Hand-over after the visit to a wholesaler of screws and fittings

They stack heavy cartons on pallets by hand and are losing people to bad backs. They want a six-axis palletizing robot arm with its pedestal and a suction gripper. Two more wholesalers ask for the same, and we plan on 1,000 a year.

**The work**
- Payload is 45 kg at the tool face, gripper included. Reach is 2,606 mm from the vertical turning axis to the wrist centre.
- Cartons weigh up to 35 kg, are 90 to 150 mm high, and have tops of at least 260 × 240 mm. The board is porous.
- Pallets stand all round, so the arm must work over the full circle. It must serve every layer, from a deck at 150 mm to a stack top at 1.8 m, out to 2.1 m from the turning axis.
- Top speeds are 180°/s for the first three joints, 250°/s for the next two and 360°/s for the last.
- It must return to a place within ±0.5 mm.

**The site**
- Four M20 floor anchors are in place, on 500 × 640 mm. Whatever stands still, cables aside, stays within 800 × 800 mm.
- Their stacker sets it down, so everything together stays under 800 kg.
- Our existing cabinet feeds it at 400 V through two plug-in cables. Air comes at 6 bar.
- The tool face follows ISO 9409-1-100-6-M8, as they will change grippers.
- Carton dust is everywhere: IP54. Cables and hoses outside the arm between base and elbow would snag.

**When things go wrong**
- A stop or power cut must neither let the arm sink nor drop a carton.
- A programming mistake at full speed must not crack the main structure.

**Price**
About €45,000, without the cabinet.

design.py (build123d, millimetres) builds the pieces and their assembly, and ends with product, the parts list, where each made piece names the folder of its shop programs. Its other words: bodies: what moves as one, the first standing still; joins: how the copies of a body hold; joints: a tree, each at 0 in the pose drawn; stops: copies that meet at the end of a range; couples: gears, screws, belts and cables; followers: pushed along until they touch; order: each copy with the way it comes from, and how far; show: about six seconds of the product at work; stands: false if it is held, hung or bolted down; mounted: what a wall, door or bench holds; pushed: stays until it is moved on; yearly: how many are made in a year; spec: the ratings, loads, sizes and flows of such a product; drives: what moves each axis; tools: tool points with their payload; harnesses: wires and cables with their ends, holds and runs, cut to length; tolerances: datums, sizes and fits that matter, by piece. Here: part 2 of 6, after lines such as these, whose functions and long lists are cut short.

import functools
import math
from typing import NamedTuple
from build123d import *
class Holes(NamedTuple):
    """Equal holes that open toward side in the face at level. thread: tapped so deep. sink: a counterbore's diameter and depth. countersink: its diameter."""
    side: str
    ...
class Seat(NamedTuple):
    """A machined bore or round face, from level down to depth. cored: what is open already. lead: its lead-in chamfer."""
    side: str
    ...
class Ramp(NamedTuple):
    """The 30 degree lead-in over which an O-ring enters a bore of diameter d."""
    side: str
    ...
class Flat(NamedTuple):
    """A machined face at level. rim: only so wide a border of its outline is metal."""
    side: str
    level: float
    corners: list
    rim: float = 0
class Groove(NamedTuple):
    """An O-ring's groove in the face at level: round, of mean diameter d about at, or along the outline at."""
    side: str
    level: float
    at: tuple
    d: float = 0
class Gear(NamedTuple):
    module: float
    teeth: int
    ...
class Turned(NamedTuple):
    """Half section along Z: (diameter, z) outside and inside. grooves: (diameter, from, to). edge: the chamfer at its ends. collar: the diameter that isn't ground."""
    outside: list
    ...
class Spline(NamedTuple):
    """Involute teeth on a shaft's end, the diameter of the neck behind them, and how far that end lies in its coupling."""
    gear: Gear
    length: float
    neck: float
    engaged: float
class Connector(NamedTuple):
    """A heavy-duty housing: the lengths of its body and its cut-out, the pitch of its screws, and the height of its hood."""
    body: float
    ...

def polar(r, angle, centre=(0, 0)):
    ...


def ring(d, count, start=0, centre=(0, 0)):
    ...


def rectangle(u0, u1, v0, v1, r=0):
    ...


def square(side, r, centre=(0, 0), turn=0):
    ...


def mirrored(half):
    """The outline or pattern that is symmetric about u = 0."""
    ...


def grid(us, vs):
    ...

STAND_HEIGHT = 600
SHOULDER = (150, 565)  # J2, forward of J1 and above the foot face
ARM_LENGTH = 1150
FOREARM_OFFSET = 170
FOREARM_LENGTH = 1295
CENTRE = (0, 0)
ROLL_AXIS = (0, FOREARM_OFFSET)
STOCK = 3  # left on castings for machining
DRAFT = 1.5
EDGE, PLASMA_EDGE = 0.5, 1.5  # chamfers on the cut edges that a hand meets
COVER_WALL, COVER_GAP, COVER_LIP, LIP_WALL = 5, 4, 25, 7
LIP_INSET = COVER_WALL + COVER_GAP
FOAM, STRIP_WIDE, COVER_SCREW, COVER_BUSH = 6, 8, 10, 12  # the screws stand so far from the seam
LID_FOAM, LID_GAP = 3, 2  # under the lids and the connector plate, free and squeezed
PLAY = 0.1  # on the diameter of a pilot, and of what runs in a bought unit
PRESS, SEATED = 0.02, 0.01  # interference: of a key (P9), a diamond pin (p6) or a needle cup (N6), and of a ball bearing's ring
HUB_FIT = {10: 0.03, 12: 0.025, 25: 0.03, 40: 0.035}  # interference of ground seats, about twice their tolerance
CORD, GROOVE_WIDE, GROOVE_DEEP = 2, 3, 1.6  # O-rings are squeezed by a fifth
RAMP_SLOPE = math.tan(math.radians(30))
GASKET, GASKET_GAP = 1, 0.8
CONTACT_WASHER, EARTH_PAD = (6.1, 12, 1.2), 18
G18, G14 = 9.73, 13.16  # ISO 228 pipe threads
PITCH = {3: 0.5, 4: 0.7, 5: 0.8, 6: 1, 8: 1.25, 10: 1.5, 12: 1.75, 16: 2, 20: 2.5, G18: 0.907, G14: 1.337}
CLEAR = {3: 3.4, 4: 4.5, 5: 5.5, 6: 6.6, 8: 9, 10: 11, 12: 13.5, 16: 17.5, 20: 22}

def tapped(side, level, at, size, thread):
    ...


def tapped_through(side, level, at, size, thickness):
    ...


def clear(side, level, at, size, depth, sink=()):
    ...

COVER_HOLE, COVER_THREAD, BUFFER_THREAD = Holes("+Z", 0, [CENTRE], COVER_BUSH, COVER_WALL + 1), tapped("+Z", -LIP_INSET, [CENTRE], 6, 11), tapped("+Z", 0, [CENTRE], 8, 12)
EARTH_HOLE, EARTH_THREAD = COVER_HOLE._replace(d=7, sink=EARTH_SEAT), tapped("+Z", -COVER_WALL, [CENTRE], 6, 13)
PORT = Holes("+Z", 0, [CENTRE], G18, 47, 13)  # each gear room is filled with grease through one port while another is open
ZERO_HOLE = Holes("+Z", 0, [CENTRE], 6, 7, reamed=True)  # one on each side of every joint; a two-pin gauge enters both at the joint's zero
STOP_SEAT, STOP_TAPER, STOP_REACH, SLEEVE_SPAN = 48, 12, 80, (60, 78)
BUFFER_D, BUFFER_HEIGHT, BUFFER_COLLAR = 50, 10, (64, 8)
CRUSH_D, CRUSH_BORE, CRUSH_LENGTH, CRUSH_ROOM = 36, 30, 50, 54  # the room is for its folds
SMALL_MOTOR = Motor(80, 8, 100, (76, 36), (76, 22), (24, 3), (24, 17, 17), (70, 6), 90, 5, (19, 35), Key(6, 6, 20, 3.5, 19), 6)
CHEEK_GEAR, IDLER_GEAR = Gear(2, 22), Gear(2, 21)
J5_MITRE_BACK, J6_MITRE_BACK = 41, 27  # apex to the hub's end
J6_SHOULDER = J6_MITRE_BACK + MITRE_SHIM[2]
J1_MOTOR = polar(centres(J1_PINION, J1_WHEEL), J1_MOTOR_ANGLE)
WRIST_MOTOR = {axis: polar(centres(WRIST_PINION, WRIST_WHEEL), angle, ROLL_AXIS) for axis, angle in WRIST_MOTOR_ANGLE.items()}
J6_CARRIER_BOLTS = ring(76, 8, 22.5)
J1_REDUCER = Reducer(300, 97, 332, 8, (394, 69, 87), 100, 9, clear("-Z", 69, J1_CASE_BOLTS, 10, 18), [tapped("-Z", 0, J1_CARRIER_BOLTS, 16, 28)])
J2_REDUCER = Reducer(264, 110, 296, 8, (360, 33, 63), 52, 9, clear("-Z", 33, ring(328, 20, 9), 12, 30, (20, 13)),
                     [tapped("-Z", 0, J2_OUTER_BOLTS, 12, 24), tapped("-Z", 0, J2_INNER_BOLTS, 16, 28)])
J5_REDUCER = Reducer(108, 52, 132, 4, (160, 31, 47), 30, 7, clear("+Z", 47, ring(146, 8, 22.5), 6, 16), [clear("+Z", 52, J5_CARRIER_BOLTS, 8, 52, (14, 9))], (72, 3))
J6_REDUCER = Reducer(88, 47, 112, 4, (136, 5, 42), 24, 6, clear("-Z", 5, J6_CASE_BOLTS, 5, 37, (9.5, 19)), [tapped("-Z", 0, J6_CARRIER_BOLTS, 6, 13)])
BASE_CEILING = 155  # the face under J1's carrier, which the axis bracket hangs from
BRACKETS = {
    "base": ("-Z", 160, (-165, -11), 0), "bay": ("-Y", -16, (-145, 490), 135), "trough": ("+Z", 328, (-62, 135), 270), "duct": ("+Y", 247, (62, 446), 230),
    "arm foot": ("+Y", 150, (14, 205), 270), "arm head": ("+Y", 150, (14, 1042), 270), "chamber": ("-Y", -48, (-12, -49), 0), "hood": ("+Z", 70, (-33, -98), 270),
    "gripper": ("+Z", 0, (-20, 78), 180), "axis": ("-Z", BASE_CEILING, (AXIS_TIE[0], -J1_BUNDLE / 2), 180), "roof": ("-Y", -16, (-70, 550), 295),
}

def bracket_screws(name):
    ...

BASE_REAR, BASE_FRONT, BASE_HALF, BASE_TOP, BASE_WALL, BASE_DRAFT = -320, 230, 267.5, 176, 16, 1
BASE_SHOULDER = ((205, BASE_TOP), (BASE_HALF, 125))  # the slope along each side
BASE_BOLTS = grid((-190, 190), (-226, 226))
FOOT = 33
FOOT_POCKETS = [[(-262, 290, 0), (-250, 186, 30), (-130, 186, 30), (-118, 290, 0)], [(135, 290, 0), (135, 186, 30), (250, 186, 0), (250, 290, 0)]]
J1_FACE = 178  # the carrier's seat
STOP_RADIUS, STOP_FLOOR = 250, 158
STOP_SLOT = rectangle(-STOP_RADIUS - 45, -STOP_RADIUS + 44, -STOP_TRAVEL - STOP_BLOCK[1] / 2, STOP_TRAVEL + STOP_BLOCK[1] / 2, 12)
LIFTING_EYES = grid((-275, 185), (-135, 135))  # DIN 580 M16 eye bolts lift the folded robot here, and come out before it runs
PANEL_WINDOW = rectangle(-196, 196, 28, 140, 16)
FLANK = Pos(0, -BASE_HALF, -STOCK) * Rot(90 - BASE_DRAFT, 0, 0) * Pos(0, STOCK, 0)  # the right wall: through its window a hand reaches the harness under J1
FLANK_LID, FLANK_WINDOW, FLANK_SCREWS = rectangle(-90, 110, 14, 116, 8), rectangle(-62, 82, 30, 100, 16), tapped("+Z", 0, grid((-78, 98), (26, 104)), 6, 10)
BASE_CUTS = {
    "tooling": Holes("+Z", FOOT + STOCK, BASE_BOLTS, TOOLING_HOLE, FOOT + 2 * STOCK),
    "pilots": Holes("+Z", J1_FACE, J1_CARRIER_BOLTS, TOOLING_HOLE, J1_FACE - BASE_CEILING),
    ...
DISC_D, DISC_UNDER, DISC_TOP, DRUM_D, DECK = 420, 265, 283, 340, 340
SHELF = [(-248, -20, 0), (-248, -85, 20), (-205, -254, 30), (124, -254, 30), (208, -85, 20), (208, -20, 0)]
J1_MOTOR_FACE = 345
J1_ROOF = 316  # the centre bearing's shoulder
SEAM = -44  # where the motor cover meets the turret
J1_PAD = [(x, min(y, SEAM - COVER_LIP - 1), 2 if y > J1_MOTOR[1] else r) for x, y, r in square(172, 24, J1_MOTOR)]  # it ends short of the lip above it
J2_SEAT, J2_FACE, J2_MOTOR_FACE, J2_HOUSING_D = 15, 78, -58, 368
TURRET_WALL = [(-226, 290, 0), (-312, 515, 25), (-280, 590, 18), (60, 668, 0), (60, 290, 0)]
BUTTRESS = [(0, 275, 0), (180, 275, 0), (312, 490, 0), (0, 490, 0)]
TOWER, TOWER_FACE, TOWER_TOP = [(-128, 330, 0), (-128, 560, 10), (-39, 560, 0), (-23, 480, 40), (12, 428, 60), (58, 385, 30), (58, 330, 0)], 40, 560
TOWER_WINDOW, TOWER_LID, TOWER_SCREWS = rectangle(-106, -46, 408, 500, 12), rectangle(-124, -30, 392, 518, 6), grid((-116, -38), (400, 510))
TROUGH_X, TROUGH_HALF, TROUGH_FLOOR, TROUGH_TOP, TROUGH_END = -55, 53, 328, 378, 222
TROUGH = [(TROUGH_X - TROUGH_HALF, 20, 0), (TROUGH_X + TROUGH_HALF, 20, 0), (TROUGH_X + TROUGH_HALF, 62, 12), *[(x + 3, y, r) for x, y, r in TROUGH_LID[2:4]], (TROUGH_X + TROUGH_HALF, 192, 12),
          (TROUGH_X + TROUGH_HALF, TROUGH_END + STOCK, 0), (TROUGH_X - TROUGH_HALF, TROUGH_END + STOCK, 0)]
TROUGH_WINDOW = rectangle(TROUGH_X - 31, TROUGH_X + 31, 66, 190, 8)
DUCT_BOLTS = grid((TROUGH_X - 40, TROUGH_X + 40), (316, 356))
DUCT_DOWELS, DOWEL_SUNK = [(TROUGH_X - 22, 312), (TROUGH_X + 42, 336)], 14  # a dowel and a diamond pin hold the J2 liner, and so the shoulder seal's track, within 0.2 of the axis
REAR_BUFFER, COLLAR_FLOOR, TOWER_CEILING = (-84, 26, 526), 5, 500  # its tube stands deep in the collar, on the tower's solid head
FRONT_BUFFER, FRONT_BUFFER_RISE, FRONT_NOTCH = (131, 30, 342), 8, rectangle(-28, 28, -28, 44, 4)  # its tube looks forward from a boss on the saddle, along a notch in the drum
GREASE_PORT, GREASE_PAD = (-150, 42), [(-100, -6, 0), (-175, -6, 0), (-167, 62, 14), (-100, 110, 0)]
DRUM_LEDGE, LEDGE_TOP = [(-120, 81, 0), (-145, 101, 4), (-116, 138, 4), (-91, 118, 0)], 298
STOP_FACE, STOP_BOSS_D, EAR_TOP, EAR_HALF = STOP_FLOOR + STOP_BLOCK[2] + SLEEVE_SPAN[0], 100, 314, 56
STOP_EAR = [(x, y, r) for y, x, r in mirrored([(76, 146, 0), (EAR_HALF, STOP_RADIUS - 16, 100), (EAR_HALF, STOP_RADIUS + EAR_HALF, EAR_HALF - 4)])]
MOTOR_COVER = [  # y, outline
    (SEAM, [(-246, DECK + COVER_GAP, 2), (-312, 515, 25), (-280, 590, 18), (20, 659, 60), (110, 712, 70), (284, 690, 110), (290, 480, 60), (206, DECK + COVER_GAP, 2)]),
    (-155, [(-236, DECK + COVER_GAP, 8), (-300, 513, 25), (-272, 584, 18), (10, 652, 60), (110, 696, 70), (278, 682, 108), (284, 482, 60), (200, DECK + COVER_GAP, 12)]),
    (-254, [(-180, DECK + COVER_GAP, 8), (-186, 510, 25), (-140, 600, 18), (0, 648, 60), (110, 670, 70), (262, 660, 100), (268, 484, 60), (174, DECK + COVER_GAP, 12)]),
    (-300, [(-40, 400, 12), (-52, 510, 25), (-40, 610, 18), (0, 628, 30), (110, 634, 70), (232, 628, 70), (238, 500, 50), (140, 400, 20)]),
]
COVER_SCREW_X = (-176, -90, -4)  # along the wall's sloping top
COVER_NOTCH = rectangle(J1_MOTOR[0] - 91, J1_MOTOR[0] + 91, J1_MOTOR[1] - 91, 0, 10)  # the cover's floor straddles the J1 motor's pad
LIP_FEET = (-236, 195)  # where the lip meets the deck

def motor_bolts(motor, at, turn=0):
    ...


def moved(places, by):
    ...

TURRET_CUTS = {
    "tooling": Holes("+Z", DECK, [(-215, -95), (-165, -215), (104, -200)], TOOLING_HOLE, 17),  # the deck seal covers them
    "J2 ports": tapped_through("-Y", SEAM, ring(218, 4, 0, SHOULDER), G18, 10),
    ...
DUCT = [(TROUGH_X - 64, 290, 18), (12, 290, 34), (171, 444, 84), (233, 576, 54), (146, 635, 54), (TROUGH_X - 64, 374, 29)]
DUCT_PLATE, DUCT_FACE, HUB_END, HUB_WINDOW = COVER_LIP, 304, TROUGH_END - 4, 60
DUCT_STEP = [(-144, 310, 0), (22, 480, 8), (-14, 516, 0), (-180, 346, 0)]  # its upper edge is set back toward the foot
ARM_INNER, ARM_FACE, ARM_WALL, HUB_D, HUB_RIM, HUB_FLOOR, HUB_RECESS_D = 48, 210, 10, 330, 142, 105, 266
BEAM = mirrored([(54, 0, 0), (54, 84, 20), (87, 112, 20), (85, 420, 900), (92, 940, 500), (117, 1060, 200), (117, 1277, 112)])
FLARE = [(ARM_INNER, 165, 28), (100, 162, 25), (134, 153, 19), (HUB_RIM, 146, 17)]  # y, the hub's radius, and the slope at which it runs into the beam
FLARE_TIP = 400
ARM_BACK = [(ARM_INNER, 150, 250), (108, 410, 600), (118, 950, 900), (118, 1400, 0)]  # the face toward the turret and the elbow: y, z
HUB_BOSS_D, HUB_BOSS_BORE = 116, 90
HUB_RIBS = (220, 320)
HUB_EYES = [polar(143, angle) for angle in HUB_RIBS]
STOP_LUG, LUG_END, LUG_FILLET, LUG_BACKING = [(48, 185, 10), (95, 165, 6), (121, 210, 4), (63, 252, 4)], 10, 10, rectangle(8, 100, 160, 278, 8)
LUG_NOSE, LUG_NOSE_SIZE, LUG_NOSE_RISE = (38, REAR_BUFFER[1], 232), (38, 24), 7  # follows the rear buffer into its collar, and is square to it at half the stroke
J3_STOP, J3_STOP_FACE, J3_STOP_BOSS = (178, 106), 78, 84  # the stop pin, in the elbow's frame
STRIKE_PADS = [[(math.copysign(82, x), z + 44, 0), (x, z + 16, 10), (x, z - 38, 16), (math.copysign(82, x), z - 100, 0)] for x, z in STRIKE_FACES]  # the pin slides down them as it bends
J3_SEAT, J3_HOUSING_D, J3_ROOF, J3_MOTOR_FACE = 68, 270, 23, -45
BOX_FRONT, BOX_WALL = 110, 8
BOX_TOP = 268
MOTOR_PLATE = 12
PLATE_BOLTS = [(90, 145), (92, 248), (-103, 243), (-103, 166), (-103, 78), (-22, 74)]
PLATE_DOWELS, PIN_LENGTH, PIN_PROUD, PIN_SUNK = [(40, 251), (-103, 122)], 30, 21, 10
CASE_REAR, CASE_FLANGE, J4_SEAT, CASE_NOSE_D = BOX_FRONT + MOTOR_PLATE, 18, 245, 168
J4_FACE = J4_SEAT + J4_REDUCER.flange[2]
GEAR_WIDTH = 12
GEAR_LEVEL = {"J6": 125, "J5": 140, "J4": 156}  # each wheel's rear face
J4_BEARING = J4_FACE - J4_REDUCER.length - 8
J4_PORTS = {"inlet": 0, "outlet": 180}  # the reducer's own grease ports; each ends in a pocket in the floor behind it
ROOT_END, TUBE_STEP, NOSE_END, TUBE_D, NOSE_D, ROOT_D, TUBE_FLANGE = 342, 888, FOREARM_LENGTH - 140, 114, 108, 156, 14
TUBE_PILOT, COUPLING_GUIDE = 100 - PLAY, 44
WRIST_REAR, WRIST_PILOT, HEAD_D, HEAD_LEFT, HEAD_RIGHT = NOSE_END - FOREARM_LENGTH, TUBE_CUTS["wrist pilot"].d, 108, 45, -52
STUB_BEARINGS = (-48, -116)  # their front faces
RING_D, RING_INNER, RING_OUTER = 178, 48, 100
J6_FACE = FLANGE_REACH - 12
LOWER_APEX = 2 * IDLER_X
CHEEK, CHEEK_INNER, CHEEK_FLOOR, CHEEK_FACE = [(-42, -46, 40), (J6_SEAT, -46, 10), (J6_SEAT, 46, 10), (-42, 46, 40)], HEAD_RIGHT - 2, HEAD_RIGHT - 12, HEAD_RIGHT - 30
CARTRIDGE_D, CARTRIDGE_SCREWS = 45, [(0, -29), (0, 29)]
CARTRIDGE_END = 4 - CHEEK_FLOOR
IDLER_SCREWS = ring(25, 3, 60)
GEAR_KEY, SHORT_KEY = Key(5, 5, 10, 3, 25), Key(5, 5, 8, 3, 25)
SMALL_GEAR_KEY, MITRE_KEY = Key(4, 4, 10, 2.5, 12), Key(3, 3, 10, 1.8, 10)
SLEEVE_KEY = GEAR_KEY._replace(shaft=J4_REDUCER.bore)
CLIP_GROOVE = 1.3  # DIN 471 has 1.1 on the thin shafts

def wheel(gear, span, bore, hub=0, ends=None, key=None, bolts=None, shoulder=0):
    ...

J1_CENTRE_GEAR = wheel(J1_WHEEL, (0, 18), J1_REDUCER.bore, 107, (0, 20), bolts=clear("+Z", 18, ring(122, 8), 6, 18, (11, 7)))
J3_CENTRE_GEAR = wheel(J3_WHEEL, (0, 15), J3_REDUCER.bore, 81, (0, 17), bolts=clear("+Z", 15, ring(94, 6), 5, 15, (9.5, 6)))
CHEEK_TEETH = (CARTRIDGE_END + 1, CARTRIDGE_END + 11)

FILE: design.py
CHEEK_WHEEL = wheel(CHEEK_GEAR, CHEEK_TEETH, 12 + SEATED - HUB_FIT[12], 18, (CARTRIDGE_END, CHEEK_TEETH[1]), SMALL_GEAR_KEY)
IDLER_WHEEL = wheel(IDLER_GEAR, CHEEK_TEETH, 26 - SEATED, shoulder=23)
END_WASHER = 5  # thickness; it takes an ISO 10642 head
J1_GEAR_LEVEL, J3_GEAR_LEVEL = 105, 76  # from their reducers' output faces
J1_SLEEVE = Turned([(100, 12), (100, 95), (136, 95), (136, J1_GEAR_LEVEL), (100, J1_GEAR_LEVEL), (100, 138)], [(84, 12), (84, 138)])
J3_SLEEVE = Turned([(75, 10), (75, 66), (106, 66), (106, J3_GEAR_LEVEL), (75, J3_GEAR_LEVEL), (75, 103)], [(63, 10), (63, 103)])
J1_SLEEVE_HOLES, J3_SLEEVE_HOLES = tapped_through("+Z", J1_GEAR_LEVEL, J1_CENTRE_GEAR.bolts.at, 6, 10), tapped_through("+Z", J3_GEAR_LEVEL, J3_CENTRE_GEAR.bolts.at, 5, 10)
J4_SLEEVE = Turned([(40 + SEATED, 4), (40 + SEATED, J4_FACE - GEAR_LEVEL["J4"] + 1)], [(30, 4), (30, J4_FACE - GEAR_LEVEL["J4"] + 1)])
J5_INPUT = Turned([(25, -20), (25, J5_MITRE_BACK - HEAD_LEFT), (30, J5_MITRE_BACK - HEAD_LEFT), (30, 50)])
# Each J6 mitre gear is pressed and keyed onto its seat, and a circlip (DIN 471) stands before its toe. From the apex: the shaft's tip, and the groove
MITRE_TIP, MITRE_GROOVE = 12, (9.6, 15.1 - CLIP_GROOVE, 15.1)
J6_APEX = J6_FACE - LOWER_APEX  # from the reducer's output face
J6_INPUT = Turned([(24, 7), (24, J6_APEX - J6_SHOULDER), (MITRE_KEY.shaft, J6_APEX - J6_SHOULDER), (MITRE_KEY.shaft, J6_APEX - MITRE_TIP)], [],
                  [(MITRE_GROOVE[0], J6_APEX - MITRE_GROOVE[2], J6_APEX - MITRE_GROOVE[1])])
J2_INPUT_END = 118  # from its motor's face
J5_MITRE_KEY, J6_MITRE_KEY = 36, 21.5  # from the apex
J5_STUB_END, J6_STUB_END, J5_SPINDLE_START, J6_SPINDLE_START = 390, 425, -185, -220
# Short greased splines let each drive tube float 1 each way and tilt a little. As the wrist goes on, J6's teeth meet first, then J5's, then the dowel and the pilot
J5_SPLINE, J6_SPLINE, SPLINE_NECK, SPLINE_PLAY = Spline(Gear(0.8, 28), 12, 20, 25.5), Spline(Gear(0.5, 21), 18, 9, 30.5), 10, 0.03
SEALING_RING = (12, 16, 3)
# A needle cage between two hardened washers leads the J6 mitres' thrust, 150 N at the peak, into the J5 spindle's end; it is rated for 9 kN and 15000 rpm, and runs at 3660
THRUST_WASHER, THRUST_CAGE = (12.1, 26, 1), (12.1, 26, 2)
THRUST_HEIGHT = 2 * THRUST_WASHER[2] + THRUST_CAGE[2]
J5_SPINDLE_END = -J6_MITRE_BACK - THRUST_HEIGHT - PLAY
THRUST_RECESS = (THRUST_CAGE[1] + 1, J6_MITRE_BACK + THRUST_HEIGHT + 0.5)  # in the J5 mitre gear's toe: its diameter, and its floor from the apex


def needle_seats(start, end):
    d = 16 - PRESS
    return [(d, start), (d, start + 14), (14, start + 14), (14, end - 14), (d, end - 14), (d, end)]


def splined(spline, d, end, outward):
    """A shaft's splined end: its outline from the shoulder, in rising z; its neck as a groove; and the span of its teeth."""
    teeth_from = end - outward * spline.length
    shoulder = teeth_from - outward * SPLINE_NECK
    return [(d, shoulder), (spline.gear.tip, teeth_from), (spline.gear.tip, end)][::outward], (spline.neck, *sorted((shoulder, teeth_from))), (spline.gear, *sorted((teeth_from, end)))


SHAFT_ENDS, NECKS, SPLINES = (dict(zip(("J5 stub", "J6 stub", "J5 spindle", "J6 spindle"), column)) for column in zip(
    splined(J5_SPLINE, 25, J5_STUB_END, 1), splined(J6_SPLINE, 12, J6_STUB_END, 1), splined(J5_SPLINE, 25, J5_SPINDLE_START, -1), splined(J6_SPLINE, 12, J6_SPINDLE_START, -1)))
J5_STUB = Turned([(25 + HUB_FIT[25], GEAR_LEVEL["J5"] - 1), (25 + HUB_FIT[25], GEAR_LEVEL["J5"] + GEAR_WIDTH), (29, GEAR_LEVEL["J5"] + GEAR_WIDTH), (29, J4_FACE),
                  (25 + SEATED, J4_FACE), (25 + SEATED, J4_FACE + 12), (25, J4_FACE + 13), *SHAFT_ENDS["J5 stub"]],
                 needle_seats(GEAR_LEVEL["J5"] - 1, J5_STUB_END), [(23.9, J4_FACE + 12, J4_FACE + 12 + CLIP_GROOVE), NECKS["J5 stub"]], collar=29)
J6_STUB = Turned([(12 + SEATED, CASE_REAR - 5), (12 + SEATED, GEAR_LEVEL["J6"] + GEAR_WIDTH), (12, GEAR_LEVEL["J6"] + GEAR_WIDTH + CLIP_GROOVE), *SHAFT_ENDS["J6 stub"]], [],
                 [(11.5, GEAR_LEVEL["J6"] + GEAR_WIDTH, GEAR_LEVEL["J6"] + GEAR_WIDTH + CLIP_GROOVE), NECKS["J6 stub"]])
J5_SPINDLE = Turned([*SHAFT_ENDS["J5 spindle"], (25, STUB_BEARINGS[1] - 8), (25 + SEATED, STUB_BEARINGS[1] - 7),
                     (25 + SEATED, STUB_BEARINGS[1]), (28, STUB_BEARINGS[1]), (28, STUB_BEARINGS[0] - 7), (25 + SEATED, STUB_BEARINGS[0] - 7), (25 + SEATED, J5_SPINDLE_END)],
                    needle_seats(J5_SPINDLE_START, J5_SPINDLE_END), [NECKS["J5 spindle"]], collar=28)
J6_SPINDLE = Turned([*SHAFT_ENDS["J6 spindle"], (12, -J6_MITRE_BACK), (MITRE_KEY.shaft, -J6_MITRE_BACK), (MITRE_KEY.shaft, -MITRE_TIP)], [],
                    [(11.5, J5_SPINDLE_START - PLAY - CLIP_GROOVE, J5_SPINDLE_START - PLAY), NECKS["J6 spindle"], (MITRE_GROOVE[0], -J6_MITRE_BACK, CLIP_GROOVE - J6_MITRE_BACK),
                     (MITRE_GROOVE[0], -MITRE_GROOVE[2], -MITRE_GROOVE[1])])
CROSS_SHAFT = Turned([(MITRE_KEY.shaft, MITRE_TIP), (MITRE_KEY.shaft, J6_SHOULDER), (12 + SEATED, J6_SHOULDER), (12 + SEATED, 38), (16, 38), (16, CARTRIDGE_END - 8),
                      (12 + SEATED, CARTRIDGE_END - 8), (12 + SEATED, CHEEK_TEETH[1] + 1)], [], [MITRE_GROOVE], collar=16)
MITRE_SPACER = Turned([(29, STUB_BEARINGS[0]), (29, -J5_MITRE_BACK)], [(25 + PLAY, STUB_BEARINGS[0]), (25 + PLAY, -J5_MITRE_BACK)], edge=0.3)  # its length sets the J5 mitres' mesh
KEYSEATS = {  # key, and the middle of its seat
    "J4 sleeve": [(SLEEVE_KEY, J4_FACE - GEAR_LEVEL["J4"] - GEAR_WIDTH / 2)],
    "J5 input": [(GEAR_KEY, J5_MITRE_KEY - HEAD_LEFT - 1)],
    "J6 input": [(MITRE_KEY, J6_APEX - J6_MITRE_KEY)],
    "J5 stub": [(GEAR_KEY, GEAR_LEVEL["J5"] + GEAR_WIDTH / 2)],
    "J6 stub": [(SMALL_GEAR_KEY, GEAR_LEVEL["J6"] + GEAR_WIDTH / 2)],
    "J5 spindle": [(SHORT_KEY, -J5_MITRE_KEY - 0.5)],
    "J6 spindle": [(MITRE_KEY, -J6_MITRE_KEY)],
    "cross shaft": [(MITRE_KEY, J6_MITRE_KEY), (SMALL_GEAR_KEY, CARTRIDGE_END + 5.5)],
}
COUPLING_BODY, COUPLING_LENGTH = 42, 50
DRIVE_TUBES = {  # diameter, wall, from, to; a coupling is welded into each end
    "J5": (32, 2, J5_STUB_END - J5_SPLINE.engaged + COUPLING_BODY, FOREARM_LENGTH + J5_SPINDLE_START + J5_SPLINE.engaged - COUPLING_BODY),
    "J6": (19, 1.5, J6_STUB_END - J6_SPLINE.engaged + COUPLING_BODY, FOREARM_LENGTH + J6_SPINDLE_START + J6_SPLINE.engaged - COUPLING_BODY),
}


def coupling(axis, mouth, funnel):
    d, wall, *_ = DRIVE_TUBES[axis]
    spigot = d - 2 * wall - PLAY
    return Turned([*mouth, (d, COUPLING_BODY), (spigot, COUPLING_BODY), (spigot, COUPLING_LENGTH)], [*funnel, (funnel[-1][0], COUPLING_LENGTH)], edge=0.3)


J5_COUPLING = coupling("J5", [(COUPLING_GUIDE - 2, 0), (COUPLING_GUIDE - 2, 6), (DRIVE_TUBES["J5"][0], 11)], [(32, 0), (21, 7)])
J6_COUPLING = coupling("J6", [(DRIVE_TUBES["J6"][0], 0)], [(16.5, 0), (9.6, 5)])
CARTRIDGE = Turned([(CARTRIDGE_D + SEATED, 30), (CARTRIDGE_D + SEATED, -CHEEK_FLOOR), (68, -CHEEK_FLOOR), (68, CARTRIDGE_END)],  # ground to k5, for the cheek's bearing and lip seal
                   [(28 - SEATED, 30), (28 - SEATED, 38), (24, 38), (24, CARTRIDGE_END - 8), (28 - SEATED, CARTRIDGE_END - 8), (28 - SEATED, CARTRIDGE_END)], collar=68)
CARTRIDGE_FLATS, CARTRIDGE_HOLES = 50, clear("+Z", CARTRIDGE_END, CARTRIDGE_SCREWS, 4, 4)
IDLER_PIN = Turned([(10 + HUB_FIT[10], -CHEEK_INNER), (10 + HUB_FIT[10], -CHEEK_FLOOR), (35, -CHEEK_FLOOR), (35, CARTRIDGE_END), (14, CARTRIDGE_END), (14, CARTRIDGE_END + 2),
                    (10, CARTRIDGE_END + 2), (10, CARTRIDGE_END + 13)], [], [(9.6, CARTRIDGE_END + 10, CARTRIDGE_END + 10 + CLIP_GROOVE)], collar=35)
IDLER_HOLES = Holes("+Z", CARTRIDGE_END, IDLER_SCREWS, CLEAR[4], 4, countersink=9)  # the screwed flange takes the idler's tilting moment
SIDE_CAP = Turned([(J5_REDUCER.flange[0], 92), (J5_REDUCER.flange[0], 106 - EDGE), (J5_REDUCER.flange[0] - 2 * EDGE, 106), (126, 106), (126, 116)], edge=1)
SIDE_CAP_CUTS = {"recess": Seat("-Z", 92, CENTRE, J5_REDUCER.case, 6, 0, 0.5), "bolts": clear("+Z", 106, J5_REDUCER.case_holes.at, 6, 14, (11, 4)),
                 "grease port": tapped_through("+Z", 116, [CENTRE], G18, 18)}
# ISO 9409-1-100-6-M8
FLANGE_BOLTS, FLANGE_DOWEL = ring(100, 6, 30), [(50, 0)]
TOOL_FLANGE = Turned([(125, -15), (125, 0)], [(J6_REDUCER.carrier, -15), (J6_REDUCER.carrier, -12), (40, -12), (40, -6), (63, -6), (63, 0)])
FLANGE_CUTS = {"carrier bolts": clear("+Z", 0, J6_CARRIER_BOLTS, 6, 12, (10.5, 7)), "tool bolts": tapped_through("+Z", 0, FLANGE_BOLTS, 8, 15), "dowel": Holes("+Z", 0, FLANGE_DOWEL, 8, 15, reamed=True)}
PLATE_OUTLINE = [(108, 132, 7), (108, BOX_TOP, 7), (-122, BOX_TOP, 7), (-180, 198, 7), (-180, 62, 7), (-10, 62, 7), (60, 132, 10)]
AIR_OUTLET, TOOL_SOCKET = (-144, 108), (-144, 162)
PLATE_CUTS = {
    **{f"{axis} pilot": Seat("-X", BOX_FRONT, at, SMALL_MOTOR.pilot[0], MOTOR_PLATE, 0, 0.5) for axis, at in WRIST_MOTOR.items()},
    "motor bolts": tapped_through("-X", BOX_FRONT, [p for at in WRIST_MOTOR.values() for p in motor_bolts(SMALL_MOTOR, at)], 5, MOTOR_PLATE),
    "bearing": Seat("+X", CASE_REAR, ROLL_AXIS, 21 - SEATED, 5, 0, 0.5),
    "relief": Seat("+X", CASE_REAR - 5, ROLL_AXIS, 17, 1),
    "O-ring": Groove("+X", CASE_REAR, [(92, 239, 8), (-88, 250, 8), (-88, 86, 8), (2, 86, 8), (54, 140, 20), (92, 162, 8)]),
    "bolts": clear("+X", CASE_REAR, PLATE_BOLTS, 10, MOTOR_PLATE),
    "dowels": Holes("+X", CASE_REAR, PLATE_DOWELS, 8, MOTOR_PLATE, reamed=True),
    "outlets": tapped_through("+X", CASE_REAR, [AIR_OUTLET, TOOL_SOCKET], G14, MOTOR_PLATE),
}
DUCT_WINDOW = rectangle(TROUGH_X - 28, TROUGH_X + 28, TROUGH_FLOOR - 4, TROUGH_TOP - 8, 16)
DUCT_EAR_TOP = TROUGH_END + COVER_LIP - STRIP_WIDE - 0.5
DUCT_CUTS = {
    "hub window": Seat("-Y", TROUGH_END, SHOULDER, HUB_WINDOW, DUCT_PLATE + 0.5, 0, 1),
    "dowels": Holes("-Y", TROUGH_END, DUCT_DOWELS, 8, 18, reamed=True),
    "bolts": clear("+Y", TROUGH_END + DUCT_PLATE, DUCT_BOLTS, 8, DUCT_PLATE),
    "bracket": bracket_screws("duct"),
}

# ---------------------------------------------------------------- Connector plate
POWER_SOCKET, SIGNAL_SOCKET, BATTERY_BOX, REGULATOR, BOARD_AT = (-112, 84), (-172, 76), (58, 78), (168, 74), (-46, 84)
SIZE_24B, SIZE_10B, SOCKET_TOP = Connector(120, 112, 130, 70), Connector(73, 64, 83, 60), 28
SOCKETS = {"Power": (SIZE_24B, POWER_SOCKET), "Signal": (SIZE_10B, SIGNAL_SOCKET)}
PANEL_BACK = BASE_REAR - LID_GAP
BATTERY_CUTOUT, BATTERY_SCREWS, CELLS = rectangle(-32, 32, -32, 32, 3), [(-48, 0), (48, 0)], grid((-14, 14), (-14, 14))  # IEC LR14
REGULATOR_SCREWS, REGULATOR_PORT, GAUGE_PORT = [(-26, -13), (26, -13)], 18, Holes("+Z", 44, [CENTRE], G18, 10, 9)
FILTER_PORT, AIR_INLET = GAUGE_PORT._replace(side="+Y", level=140, at=[(-62, 28)]), (-96, 0, 28)
BOARD_SIZE, BOARD_HOLES, BOARD_POST = (80, 96), grid((-35, 35), (-43, 43)), 10
EARTH_SCREW = (-168, 131)
SPARE_PORT, SPARE_SCREWS = (-58, 104), [(0, -26), (0, 26)]  # for a user's line; a plug and two screws keep it shut
PANEL_TAPS = {5: [EARTH_SCREW], 4: moved(SIZE_24B.screws, POWER_SOCKET) + moved(SIZE_10B.screws, SIGNAL_SOCKET) + moved(BATTERY_SCREWS, BATTERY_BOX) + moved(REGULATOR_SCREWS, REGULATOR) + moved(SPARE_SCREWS, SPARE_PORT),
              3: moved(BOARD_HOLES, BOARD_AT)}
PANEL_CUTOUTS = [moved(SIZE_24B.window, POWER_SOCKET), moved(SIZE_10B.window, SIGNAL_SOCKET), moved(BATTERY_CUTOUT, BATTERY_BOX)]

# ---------------------------------------------------------------- Pedestal, in the base's frame
STAND_TOP, STAND_PLATE = rectangle(-324, 274, -299, 299, 12), 25
LEG, LEG_PITCH, LEG_MIDDLE = (80, 80, 4), 500, -25
BRACE, FLOOR_RAIL, FLOOR_RAIL_LENGTH, ANCHOR_PITCH = (50, 50, 3), (100, 50, 4), 700, 640
LEG_PLATE, LEG_PLATE_THICK = rectangle(-48, 48, -52, 96, 8), 12  # leads each leg's load past the rail's thin top into its webs and the anchor
LEG_LENGTH = STAND_HEIGHT - STAND_PLATE - FLOOR_RAIL[1] - LEG_PLATE_THICK
BRACE_LENGTH = LEG_PITCH - LEG[0]
FLOOR_PLATE = rectangle((FLOOR_RAIL[0] - LEG_PITCH) / 2, (LEG_PITCH - FLOOR_RAIL[0]) / 2, -FLOOR_RAIL_LENGTH / 2, FLOOR_RAIL_LENGTH / 2, 3)  # between the rails' webs
FLOOR_DRAINS = grid((-150, 150), (-LEG_PITCH / 2, LEG_PITCH / 2))  # under the braces; the sheet is screwed down through them to be chamfered
ANCHOR_SLEEVE = (32, 5, FLOOR_RAIL[1] - 2 * FLOOR_RAIL[2] - 0.5)  # diameter, wall, length; the site's M20 anchors clamp through it

VENT = 5  # lets the air out of a tube that is welded shut

# ---------------------------------------------------------------- Gripper: z = 0 is the tool flange, and Z points at the wrist
ADAPTER_HEIGHT, SPIDER_THICK, POST_HEIGHT, MANIFOLD_LID, MANIFOLD_THICK, MANIFOLD_FLOOR = 30, 12, 16, 10, 20, 8
SPIDER_Z = -ADAPTER_HEIGHT - SPIDER_THICK
LID_Z = SPIDER_Z - POST_HEIGHT - MANIFOLD_LID
MANIFOLD_Z = LID_Z - GASKET_GAP - MANIFOLD_THICK
ADAPTER = Turned([(120, -ADAPTER_HEIGHT), (120, 0), (62.96, 0), (62.96, 5)], [(40, -ADAPTER_HEIGHT), (40, 5)], edge=1)
SPIDER_BOLTS, POSTS = ring(66, 4, 0), grid((-100, 100), (-45, 45))
ADAPTER_CUTS = {"bolts": clear("-Z", -ADAPTER_HEIGHT, FLANGE_BOLTS, 8, ADAPTER_HEIGHT, (14, 12)), "spider bolts": tapped("-Z", -ADAPTER_HEIGHT, SPIDER_BOLTS, 8, 20), "dowel": Holes("+Z", 0, FLANGE_DOWEL, 8, 8, reamed=True)}
SPIDER = mirrored([(45, -64, 30), (70, -56, 30), (116, -62, 14), (116, -26, 12), (84, -14, 12), (84, 14, 12), (116, 26, 12), (116, 62, 14), (70, 56, 30), (45, 64, 30)])
MANIFOLD, PLENUM = rectangle(-180, 180, -125, 125, 10), rectangle(-162, 162, -107, 107, 14)
MANIFOLD_SCREWS = grid((-171, -57, 57, 171), (-116, 116)) + [(-171, 0), (171, 0)]
CUPS = grid([43 * (k - 3.5) for k in range(8)], [47 * (k - 2) for k in range(5)])
CUP_HEIGHT = 36
EJECTOR_AT, EJECTOR, EJECTOR_SCREWS = (20, -88), (150, 44, 34), [(-60, 0), (60, 0)]
VALVE_AT, VALVE, VALVE_SCREWS = (-144, 10), (30, 76, 34), [(9, -10), (-9, -26)]
SWITCH_AT = (-140, 88)
MANIFOLD_CUTS = {"cups": tapped_through("+Z", MANIFOLD_FLOOR, CUPS, G18, MANIFOLD_FLOOR), "screws": tapped("+Z", MANIFOLD_THICK, MANIFOLD_SCREWS, 6, 12)}
MANIFOLD_LID_TAPS = {8: POSTS, 5: bracket_screws("gripper").at, 4: moved(EJECTOR_SCREWS, EJECTOR_AT) + moved(VALVE_SCREWS, VALVE_AT), G18: [SWITCH_AT]}
VACUUM_PORT, PORT_SEAL = 24, Groove("-Z", 0, CENTRE, 30)
# A flow valve shuts each cup that no case covers. Thirty cups on board that leaks 8 l/min a cup at -0.6 bar settle at -0.39 bar and hold 820 N.
# The switch reports a grip at -0.34 bar, or 714 N. With a friction of 0.5 and a factor of 1.5, a case may ask 476 N of that, as its pull plus twice its shear.
# So the controller carries a case level, and limits its upward plus twice its sideways acceleration by its mass:
#   35 kg: 3.8 m/s2, J1 at most 58 degrees a second at 1.8 m    27 kg: 7.8 m/s2, 84 degrees a second    10 kg: 37 m/s2, the full 180
# The six middle cups have no valve: without a case they keep the plenum near -0.1 bar, short of the switch's setting
OPEN_CUPS = [(x, y) for x, y in CUPS if abs(x) < 43 and abs(y) < 94]
FLOW_VALVE, CUP_BORE = 3, 5
CLIP_EYE = (14, 8.5)
CARTON = (260, 240, 90)


# ================================================================ Modelling helpers
def spot(axis, level, u, v):
    return Vector({"X": (level, u, v), "Y": (u, level, v), "Z": (u, v, level)}[axis[-1]])


def sense(side):
    return -1 if side[0] == "-" else 1


def way(side):
    return spot(side, sense(side), 0, 0)


def on(side, level, at=CENTRE, turn=0):
    """The place in the face at level whose Z looks toward side, and whose X is turned from u toward v."""
    return Plane(spot(side, level, *at), x_dir=spot(side, 0, *polar(1, turn)), z_dir=way(side)).location


def around(corners):
    """Each corner with its radius, and the ways to its two neighbours."""
    points = [Vector(*c[:2]) for c in corners]
    for k, (c, p) in enumerate(zip(corners, points)):
        yield p, c[2] if len(c) > 2 else 0, (points[k - 1] - p).normalized(), (points[(k + 1) % len(points)] - p).normalized()


def grown(corners, by, least=2):
    """The outline moved outward; its corners stay concentric."""
    turn = math.copysign(1, sum(a[0] * b[1] - a[1] * b[0] for a, b in zip(corners, [*corners[1:], corners[0]])))
    result = []
    for p, r, back, ahead in around(corners):
        bend = ahead.cross(back).Z * turn
        q = p - (back + ahead) * (by / bend)
        result.append((q.X, q.Y, r and max(r + by * math.copysign(1, bend), least)))
    return result


def rounded(corners):
    """Each corner as one point, or as the start, middle and end of its arc."""
    for p, r, back, ahead in around(corners):
        half = math.radians(back.get_angle(ahead)) / 2
        yield [p + back * (r / math.tan(half)), p + (back + ahead).normalized() * (r / math.sin(half) - r), p + ahead * (r / math.tan(half))] if r else [p]


def figure(corners, place):
    arcs = [[place(p.X, p.Y) for p in arc] for arc in rounded(corners)]
    edges = []
    for arc, following in zip(arcs, arcs[1:] + arcs[:1]):
        if len(arc) == 3:
            edges.append(Edge.make_three_point_arc(*arc))
        edges.append(Edge.make_line(arc[-1], following[0]))
    return Face(Wire(edges))


def sketch(axis, level, corners):
    return figure(corners, lambda u, v: spot(axis, level, u, v))


def pad(axis, corners, start, end, draft=0, mode=Mode.ADD):
    """Extrudes an outline from start to end; with draft it narrows toward the end."""
    if draft:
        far = grown(corners, -abs(end - start) * math.tan(math.radians(draft)))
        loft([sketch(axis, start, corners), sketch(axis, end, far)], ruled=True, mode=mode)
    else:
        extrude(sketch(axis, start, corners), abs(end - start), dir=spot(axis, end - start, 0, 0).normalized(), mode=mode)


def spin(axis, at, profile, mode=Mode.ADD):
    """Revolves a profile of (radius, level) about the axis through at."""
    revolve(figure(profile, lambda r, level: spot(axis, level, at[0] + r, at[1])), Axis(spot(axis, 0, *at), spot(axis, 1, 0, 0)), mode=mode)


def boss(axis, at, d, start, end, edge=0, draft=0, mode=Mode.ADD):
    spin(axis, at, [(0, start), (d / 2, start), (d / 2 - abs(end - start) * math.tan(math.radians(draft)), end, edge), (0, end)], mode)


def bush(bore, d, start, end, mode=Mode.ADD):
    spin("Z", CENTRE, rectangle(bore / 2, d / 2, start, end), mode)


def tap_drill(size):
    core = size - PITCH[size]
    return round(core + 0.001, 1) if core < 13 else round(2 * core) / 2


def revolved(profile):
    with BuildPart() as tool:
        spin("Z", CENTRE, profile)
    return tool.part


def machine(*cuts, frames=(Location(),)):
    """Takes holes, seats, flats and grooves out of the piece that is being built; frames: the places of holes in slanted walls."""
    for cut in cuts:
        if isinstance(cut, Flat):
            pad(cut.side, cut.corners, cut.level, cut.level + sense(cut.side) * (STOCK + 1), mode=Mode.SUBTRACT)
            continue
        r = cut.d / 2
        if isinstance(cut, Groove):
            floor, half = cut.level - sense(cut.side) * GROOVE_DEEP, GROOVE_WIDE / 2
            if r:
                spin(cut.side, cut.at, rectangle(r - half, r + half, floor, cut.level), Mode.SUBTRACT)
            else:
                extrude(sketch(cut.side, floor, grown(cut.at, half)) - sketch(cut.side, floor, grown(cut.at, -half)), GROOVE_DEEP, dir=way(cut.side), mode=Mode.SUBTRACT)
            continue
        if isinstance(cut, Ramp):
            profile = [(0, -cut.length - 1), (r - RAMP_SLOPE, -cut.length - 1), (r + (cut.length + 1) * RAMP_SLOPE, 1), (0, 1)]
        elif isinstance(cut, Seat):
            mouth = [(r, -cut.lead), (r + cut.lead, 0)] if cut.lead else []
            profile = [(0, -cut.depth), (r, -cut.depth), *mouth, (r + cut.lead, STOCK + 1), (0, STOCK + 1)]
        else:
            core = tap_drill(cut.d) / 2 if 0 < cut.thread < cut.depth else r
            thread = [(core, -cut.thread), (r, -cut.thread)] if core < r else []
            mouth = [(r, -cut.sink[1]), (cut.sink[0] / 2, -cut.sink[1]), (cut.sink[0] / 2, 0.5)] if cut.sink else [(r, 0.5)]
            if cut.countersink:
                mouth = [(r, r - cut.countersink / 2), (cut.countersink / 2, 0), (cut.countersink / 2, 0.5)]
            profile = [(0, -cut.depth), (core, -cut.depth), *thread, *mouth, (0, 0.5)]
        tool = revolved(profile)
        with Locations(*[frame * on(cut.side, cut.level, at) for frame in frames for at in (cut.at if isinstance(cut, Holes) else [cut.at])]):
            add(tool, mode=Mode.SUBTRACT)


def on_drum(axis, level, d, *angles):
    """Places on a cylinder about the axis; Z looks outward."""
    return [Plane(spot(axis, level, *polar(d / 2, angle)), z_dir=spot(axis, 0, *polar(1, angle))).location for angle in angles]


def on_wall(axis, level, a, b, share, lean=0):
    """A place on the side of an extruded outline, a share of the way from corner a to b; Z looks to the left of that way."""
    along = (Vector(*b[:2]) - Vector(*a[:2]))
    p, out = Vector(*a[:2]) + along * share, along.normalized()
    return Plane(spot(axis, level, p.X, p.Y), z_dir=spot(axis, lean, -out.Y, out.X)).location


# ================================================================ Castings: each is its outside, less its cored room, less what is machined
PORTS = {"J1": on_drum("Z", 295, DRUM_D + 2, 32), "J3": on_drum("Y", 47, J3_HOUSING_D, 19, 259), "J6": on_drum("X", 109, 137, 75, 255),
         "J4": [Pos(0, *ROLL_AXIS) * place for place in on_drum("X", J4_BEARING + 3, CASE_NOSE_D + 3, *J4_PORTS.values())]}
ZERO_HOLES = {  # in pairs across J1 to J6
    "Base": [on("+X", BASE_FRONT - 2, (0, 150))], "Turret": [on("+X", STOP_RADIUS + EAR_HALF, (0, STOP_FACE + STOP_SEAT / 2)), on("+X", SHOULDER[0] + J2_HOUSING_D / 2 - 2, (0, SHOULDER[1]))],
    "Lower arm": [on("+X", HUB_D / 2 - 2, (90, 0)), on("+X", 115, (132, ARM_LENGTH))], "Elbow housing": [on("+X", J3_HOUSING_D / 2, (50, 0))],
    "Gear case": [on("+Z", FOREARM_OFFSET + CASE_NOSE_D / 2 + 1, (215, 0))], "Forearm root": [on("+Y", ROOT_D / 2, (0, 305))], "Wrist body": [on("+Z", HEAD_D / 2, (0, 34))],
    "Tilting housing": [on("+Z", RING_D / 2 - 2, (0, 64)), *on_drum("X", 114, 136, 105)], "Tool flange": on_drum("Z", -7.5, TOOL_FLANGE.outside[0][0], 105 + 90),
}


def seal_strip(mouth, seam, inward):
    """The foam round the end of a lip that stands along Y, drawn free."""
    end = seam + inward * COVER_LIP
    pad("Y", grown(mouth, FOAM - LIP_INSET), end, end - inward * STRIP_WIDE)
    pad("Y", grown(mouth, -LIP_INSET), end, end - inward * STRIP_WIDE, mode=Mode.SUBTRACT)


def earth_pad(place, seam):
    """Fills the gap between lip and cover at a screw, and runs back that way to the seam. The cover slides up its ramp."""
    nose = COVER_SCREW + STRIP_WIDE - COVER_LIP + 0.5
    with BuildPart() as block:
        pad("Y", [(nose, -LIP_INSET - 1), (COVER_SCREW + 1, -LIP_INSET - 1), (COVER_SCREW + 1, -COVER_WALL), (nose + 1, -COVER_WALL), (nose, -COVER_WALL - 1)], -EARTH_PAD / 2, EARTH_PAD / 2)
    return Plane(place.position, x_dir=seam, z_dir=Plane(place).z_dir).location * block.part


def cover_holes(places):
    return [(places[:1], EARTH_HOLE), (places[1:], COVER_HOLE)]


def cover_threads(places):
    return [(places[:1], EARTH_THREAD), (places[1:], COVER_THREAD)]


def drill(walls):
    for frames, hole in walls:
        machine(hole, frames=frames)


def both_sides(outlines):
    return [[(u, side * v, r) for u, v, r in corners] for corners in outlines for side in (1, -1)]


def base_block(inset, bottom):
    (y0, z0), (y1, z1) = BASE_SHOULDER
    with BuildPart() as block:
        pad("Z", grown(rectangle(BASE_REAR - 10, BASE_FRONT, -BASE_HALF, BASE_HALF, 22), -inset), bottom, BASE_TOP - inset, BASE_DRAFT)
        for side in (1, -1):
            split(bisect_by=Plane((0, side * y0, z0), z_dir=(0, side * (z0 - z1), y1 - y0)).offset(-inset), keep=Keep.BOTTOM)
        fillet([e for e in block.edges() if e.bounding_box().min.Z > 100], 4 if inset else 7)
        split(bisect_by=Plane.YZ.offset(BASE_REAR + inset))
        for pocket in both_sides(FOOT_POCKETS):
            pad("Z", grown(pocket, inset), bottom if inset else FOOT + STOCK, BASE_TOP, -2, Mode.SUBTRACT)
        pad("Z", grown(STOP_SLOT, inset or -STOCK), STOP_FLOOR - (inset + 4 if inset else -STOCK), BASE_TOP + 1, -2, Mode.SUBTRACT)
    return block.part


@functools.cache
def base_outside():
    with BuildPart() as base:
        add(base_block(0, -STOCK))
        spin("Z", CENTRE, [(0, 160), (205, 160), (200, BASE_TOP - 1), (168, J1_FACE + 5), (147, J1_FACE + 5), (146, J1_FACE + STOCK), (0, J1_FACE + STOCK)])
        for eye in LIFTING_EYES:
            boss("Z", eye, 36, BASE_TOP - 1, BASE_TOP + STOCK)
    return base.part


@functools.cache
def base_room():
    with BuildPart() as room:
        add(base_block(BASE_WALL, -40))
        boss("Z", CENTRE, 262, BASE_TOP, BASE_CEILING - STOCK, mode=Mode.SUBTRACT)
        for bolt in BASE_BOLTS:  # ribs from the reducer's seat to the feet
            angle = math.degrees(math.atan2(bolt[1], bolt[0]))
            with Locations(on("+Z", 135, polar(225, angle), angle)):
                Box(170, 12, 90, mode=Mode.SUBTRACT)
        for eye in LIFTING_EYES:
            boss("Z", eye, 40, BASE_TOP, BASE_TOP - 46, 6, 2, Mode.SUBTRACT)
        boss("Z", CENTRE, 74, 100, J1_FACE + 40)
        pad("X", PANEL_WINDOW, BASE_REAR - 1, BASE_REAR + BASE_WALL + 2)
        pad("Y", FLANK_WINDOW, -BASE_HALF - 1, BASE_WALL - BASE_HALF + 4)
    return room.part


def make_base():
    with BuildPart() as base:
        add(base_outside())
        add(base_room(), mode=Mode.SUBTRACT)
        pad("Z", STOP_SLOT, STOP_FLOOR, BASE_TOP + 1, mode=Mode.SUBTRACT)
        machine(*BASE_CUTS.values())
        machine(ZERO_HOLE, frames=ZERO_HOLES["Base"])
        machine(FLANK_SCREWS, frames=[FLANK])
    return base.part


def cover_screws():
    """On the motor cover's front, its sloping top, its dome and its rear."""
    mouth, level = MOTOR_COVER[0][1], SEAM - COVER_SCREW
    (x0, *_), (x1, *_) = mouth[2:4]
    return [on_wall("Y", level, *mouth[k:k + 2], share) for k, share in [(5, 0.7), *[(2, (x - x0) / (x1 - x0)) for x in COVER_SCREW_X], (3, 0.55), (0, 0.8)]]


def motor_cover_arch():
    """The motor cover's mouth, with its two sides carried on down through the deck."""
    rear, *arch, front = MOTOR_COVER[0][1]
    feet = [(foot[0] + (foot[0] - up[0]) / 4, foot[1] + (foot[1] - up[1]) / 4, 0) for foot, up in ((rear, arch[0]), (front, arch[-1]))]
    return [feet[0], *arch, feet[1]]


def buffer_places():
    """Where the feet of the crush tubes stand."""
    return [Pos(*FRONT_BUFFER) * Rot(0, 90 - FRONT_BUFFER_RISE, 0), Pos(*REAR_BUFFER)]


@functools.cache
def turret_outside():
    with BuildPart() as wall:
        pad("Y", TURRET_WALL, SEAM, 0)
        fillet(wall.faces().sort_by(Axis.Y)[-1].edges().filter_by(lambda e: e.center().X < 0 and e.center().Z > 300), 12)
    with BuildPart() as lip:
        pad("Y", grown(motor_cover_arch(), -LIP_INSET), SEAM + 5, SEAM - COVER_LIP)
        pad("Y", grown(motor_cover_arch(), -LIP_INSET - LIP_WALL - 1), SEAM + 5, SEAM - COVER_LIP, mode=Mode.SUBTRACT)
        split(bisect_by=Plane.XY.offset(DECK - 5))
    with BuildPart() as turret:
        spin("Z", CENTRE, [(0, DISC_UNDER - STOCK), (DISC_D / 2, DISC_UNDER - STOCK), (DISC_D / 2, DISC_TOP, 7), (DRUM_D / 2 + 1, DISC_TOP, 5), (DRUM_D / 2 - 2, DECK - 2, 16), (0, DECK - 2)])
        pad("Z", SHELF, DECK - 16, DECK)
        pad("Y", [(-170, DECK - 8), (-110, DECK - 70, 30), (40, DECK - 70, 30), (95, DECK - 8)], SHELF[2][1], SHELF[2][1] + 10)  # stiffens the shelf
        boss("Z", J1_MOTOR, 104, DISC_TOP - 5, DECK - 5)
        pad("Z", J1_PAD, DECK - 24, J1_MOTOR_FACE + STOCK)
        add(wall.part)
        spin("Y", SHOULDER, [(0, SEAM), (J2_HOUSING_D / 2 - 8, SEAM, 14), (J2_HOUSING_D / 2, J2_SEAT + STOCK), (0, J2_SEAT + STOCK)])
        pad("Y", BUTTRESS, SEAM, 8)
        pad("X", [(0, 300), (0, 377), (50, 377, 20), (110, 330), (110, 300)], 40, 125)
        pad("Y", TOWER, -20, TOWER_FACE)
        pad("Z", TROUGH, 300, TROUGH_TOP)
        pad("Z", STOP_EAR, DISC_UNDER + 1, EAR_TOP)
        boss("Z", (STOP_RADIUS, 0), STOP_BOSS_D, DISC_TOP, STOP_FACE - STOCK)
        pad("Z", [(135, -100, 0), (STOP_RADIUS + 10, -26, 0), (STOP_RADIUS + 10, 26, 0), (135, 100, 0)], DISC_UNDER + 1, DISC_TOP + 5)
        boss("Z", (-8, 50), 110, 320, TROUGH_TOP - 4, 18)
        collar, room, floor, rim = BUFFER_COLLAR[0] / 2, CRUSH_ROOM / 2, REAR_BUFFER[2], TOWER_TOP + BUFFER_COLLAR[1]
        spin("Z", REAR_BUFFER[:2], [(0, rim), (collar, rim, 2), (collar, floor - COLLAR_FLOOR, 8), (0, floor - COLLAR_FLOOR)])
        spin("Z", REAR_BUFFER[:2], [(0, floor), (room, floor, 4), (room + 1, rim), (room - 3, rim + 16), (0, rim + 16)], Mode.SUBTRACT)
        pad("Z", GREASE_PAD, DISC_TOP - 5, DECK + 4)
        pad("Z", DRUM_LEDGE, DISC_TOP - 5, LEDGE_TOP)
        with Locations(buffer_places()[0]):
            Cylinder(room + 3, 40, align=(Align.CENTER, Align.CENTER, Align.MAX))
        extrude(buffer_places()[0] * sketch("Z", 0, FRONT_NOTCH), 120, mode=Mode.SUBTRACT)
        add([lip.part, earth_pad(cover_screws()[0], way("+Y"))])
        pad("Y", square(178, 12, SHOULDER), SEAM + 1, J2_MOTOR_FACE - STOCK)
    return turret.part


@functools.cache
def turret_room():
    with BuildPart() as bay:  # behind the wall, open toward the motor cover
        pad("Y", [(-225, DECK, 0), *grown(TURRET_WALL, -18)[1:3], (50, 647, 0), (50, DECK, 0)], SEAM - 1, -12)
        boss("Y", SHOULDER, J2_HOUSING_D - 10, SEAM - 2, 0, mode=Mode.SUBTRACT)
        for _, level, at, _ in (BRACKETS["bay"], BRACKETS["roof"]):
            boss("Y", at, 54, 0, level, mode=Mode.SUBTRACT)
    with BuildPart() as room:
        spigot = J1_REDUCER.case / 2 - STOCK
        spin("Z", CENTRE, [(0, 230), (spigot, 230), (spigot, DISC_UNDER + 11), (128, DISC_UNDER + 11, 3), (127, J1_ROOF - 11, 3), (45, J1_ROOF - 11), (45, TROUGH_FLOOR), (51, TROUGH_FLOOR), (46, TROUGH_TOP - 12, 12), (0, TROUGH_TOP - 12)])
        spin("Z", J1_MOTOR, [(0, DISC_UNDER + 9), (24, DISC_UNDER + 9), (24, DISC_UNDER + 11), (37, DISC_UNDER + 11), (37, 325), (54, 335), (54, 360), (0, 360)])
        spin("Y", SHOULDER, [(0, J2_SEAT + STOCK + 1), (J2_REDUCER.case / 2 - STOCK, J2_SEAT + STOCK + 1), (J2_REDUCER.case / 2 - STOCK, J2_SEAT - 49), (54, J2_SEAT - 49), (54, -80), (0, -80)])
        add(bay.part)
        pad("Y", [(-116, DECK + 10, 8), (-116, TOWER_CEILING, 8), (-36, TOWER_CEILING, 8), (-30, 470, 40), (30, 385, 20), (30, DECK + 10, 8)], -20, TOWER_FACE - 10)
        pad("Y", TOWER_WINDOW, 0, TOWER_FACE + 1)
        pad("Z", [(TROUGH_X - 30, TROUGH_END + 1, 0), (TROUGH_X - 30, 20, 20), (-20, -34, 0), (40, 20, 0), (TROUGH_X + 30, 90, 30), (TROUGH_X + 30, TROUGH_END + 1, 0)], TROUGH_FLOOR, TROUGH_TOP - 9)
        pad("Z", TROUGH_WINDOW, TROUGH_FLOOR, TROUGH_TOP + 1)
    return room.part


def make_turret():
    with BuildPart() as turret:
        add(turret_outside())
        add(turret_room(), mode=Mode.SUBTRACT)
        machine(*TURRET_CUTS.values())
        machine(ZERO_HOLE, frames=ZERO_HOLES["Turret"])
        drill(cover_threads(cover_screws()))
        machine(BUFFER_THREAD, frames=buffer_places())
        machine(PORT, frames=PORTS["J1"])
    return turret.part


def motor_cover_body(inset):
    (seam, mouth), *rest = MOTOR_COVER
    rows = [(seam, mouth), (seam - COVER_LIP - COVER_WALL - 2, mouth), *rest]
    shares = [(1, 1), (1, 1), (0.3, 1), (0.6, 0.9), (1.5, 0.6)]  # of the inset, along and across: the wall thickens toward the end, where it is fed
    with BuildPart() as body:
        loft([sketch("Y", y + along * inset, grown(corners, -across * inset)) for (y, corners), (along, across) in zip(rows, shares)], ruled=True)
    return body.part


@functools.cache
def motor_cover_room():
    with BuildPart() as room:
        add(motor_cover_body(COVER_WALL))
        pad("Z", COVER_NOTCH, DECK - 10, DECK + 16)
        pad("Y", [(LIP_FEET[0], DECK - 10), (LIP_FEET[0] - 10, DECK + 16), (LIP_FEET[1] + 13, DECK + 16), (LIP_FEET[1] - 3, DECK - 10)], SEAM + 1, SEAM - COVER_LIP - COVER_GAP)  # the floor clears the lip's feet
    return room.part


def make_motor_cover_strip():
    with BuildPart() as strip:
        seal_strip(motor_cover_arch(), SEAM, -1)
        split(bisect_by=Plane.XY.offset(DECK + FOAM))
    return strip.part


def make_motor_cover():
    with BuildPart() as cover:
        add(motor_cover_body(0))
        add(motor_cover_room(), mode=Mode.SUBTRACT)
        drill(cover_holes(cover_screws()))
    return cover.part


def duct_screws():
    level = TROUGH_END + COVER_SCREW
    return [*[on_wall("Y", level, DUCT[2], DUCT[1], share) for share in (0.35, 0.8)], *[on_wall("Y", level, DUCT[5], DUCT[4], share) for share in (0.08, 0.46, 0.83)], on_wall("Y", level, DUCT[0], DUCT[5], 0.55)]


def eared_duct():
    """The duct plate's outline between the seam and the foam strip, with the pad that its cover is earthed on."""
    edge, place = grown(DUCT, -LIP_INSET), Plane(duct_screws()[0])
    along = way("-Y").cross(place.z_dir)
    ear = [(place.origin - along * u - place.z_dir * depth, r) for u, depth, r in mirrored([(EARTH_PAD + 3, LIP_INSET, 8), (EARTH_PAD / 2, COVER_WALL, 3)])]
    return [*edge[:2], *[(p.X, p.Z, r) for p, r in ear], *edge[2:]]


def duct_body(inset):
    with BuildPart() as body:
        pad("Y", grown(DUCT, -inset), TROUGH_END + DUCT_PLATE, DUCT_FACE - inset, 2)
        fillet(body.faces().sort_by(Axis.Y)[-1].edges(), 12 - inset)
        pad("Y", grown(DUCT, -inset), TROUGH_END - inset, TROUGH_END + DUCT_PLATE)
        pad("Y", grown(DUCT_STEP, inset), DUCT_FACE - 30 - inset, DUCT_FACE + 1, -5, Mode.SUBTRACT)
    return body.part


def duct_room():
    return duct_body(COVER_WALL)


def make_duct_strip():
    with BuildPart() as strip:
        seal_strip(DUCT, TROUGH_END, 1)
    return strip.part


def make_duct_cover():
    with BuildPart() as cover:
        add(duct_body(0))
        add(duct_room(), mode=Mode.SUBTRACT)
        drill(cover_holes(duct_screws()))
    return cover.part


def behind_arm(inset):
    """All that lies on the turret's side of the lower arm's inner face."""
    return [(ARM_INNER + inset, -HUB_D, 0), *moved(ARM_BACK, (inset, 0)), (0, ARM_BACK[-1][1], 0), (0, -HUB_D, 0)]


def flare(r, angle):
    """The hub's outline: a circle whose tangents sweep into the beam."""
    slope = math.radians(angle)
    waist = r - 68
    return mirrored([(r * math.tan(math.pi / 4 + slope / 2), -r, r - 0.5), (waist, (r - waist * math.cos(slope)) / math.sin(slope), 300), (waist - 20, FLARE_TIP, 0)])


@functools.cache
def arm_outside():
    with BuildPart() as beam:
        pad("Y", BEAM, ARM_INNER, ARM_FACE, DRAFT)
        fillet(beam.faces().sort_by(Axis.Y)[-1].edges().filter_by(lambda e: e.center().Z > 1), 9)
    with BuildPart() as behind:  # it leaves a fillet round the stop lug's root
        pad("X", behind_arm(0), -HUB_D, HUB_D)
        pad("Y", STOP_LUG, 0, ARM_FACE, mode=Mode.SUBTRACT)
        fillet(behind.edges(Select.NEW).filter_by(lambda e: e.bounding_box().min.Y > ARM_INNER), LUG_FILLET)
    with BuildPart() as arm:
        loft([sketch("Y", y, flare(r, angle)) for y, r, angle in FLARE], ruled=True)
        boss("Y", CENTRE, HUB_RECESS_D + 4, HUB_RIM + 1, HUB_FLOOR, 5, 3, Mode.SUBTRACT)
        for angle, eye in zip(HUB_RIBS, HUB_EYES):
            pad("Y", [(*polar(r, angle + math.degrees(math.asin(side * 7 / r))), 0) for r, side in ((40, -1), (138, -1), (138, 1), (40, 1))], HUB_FLOOR - 2, HUB_RIM - 6, 2)
            boss("Y", eye, 22, HUB_FLOOR - 2, HUB_RIM + 1, 2, 2)
        add(beam.part)
        boss("Y", CENTRE, HUB_BOSS_D + 6, HUB_FLOOR - 2, HUB_END + STOCK, draft=DRAFT)
        for strike in STRIKE_PADS:
            pad("Y", strike, 100, J3_STOP_FACE + STOP_REACH + 8)
        pad("Y", flare(*FLARE[0][1:]), ARM_INNER - LUG_FILLET, ARM_INNER)
        add(behind.part, mode=Mode.SUBTRACT)
        pad("Y", STOP_LUG, LUG_END, 90)
        with Locations(Pos(*LUG_NOSE) * Rot(0, 90 + LUG_NOSE_RISE, 0)):
            Cylinder(LUG_NOSE_SIZE[0] / 2, LUG_NOSE_SIZE[1], align=(Align.CENTER, Align.CENTER, Align.MIN))
        split(bisect_by=Plane.XZ.offset(-LUG_END), keep=Keep.BOTTOM)
    return arm.part
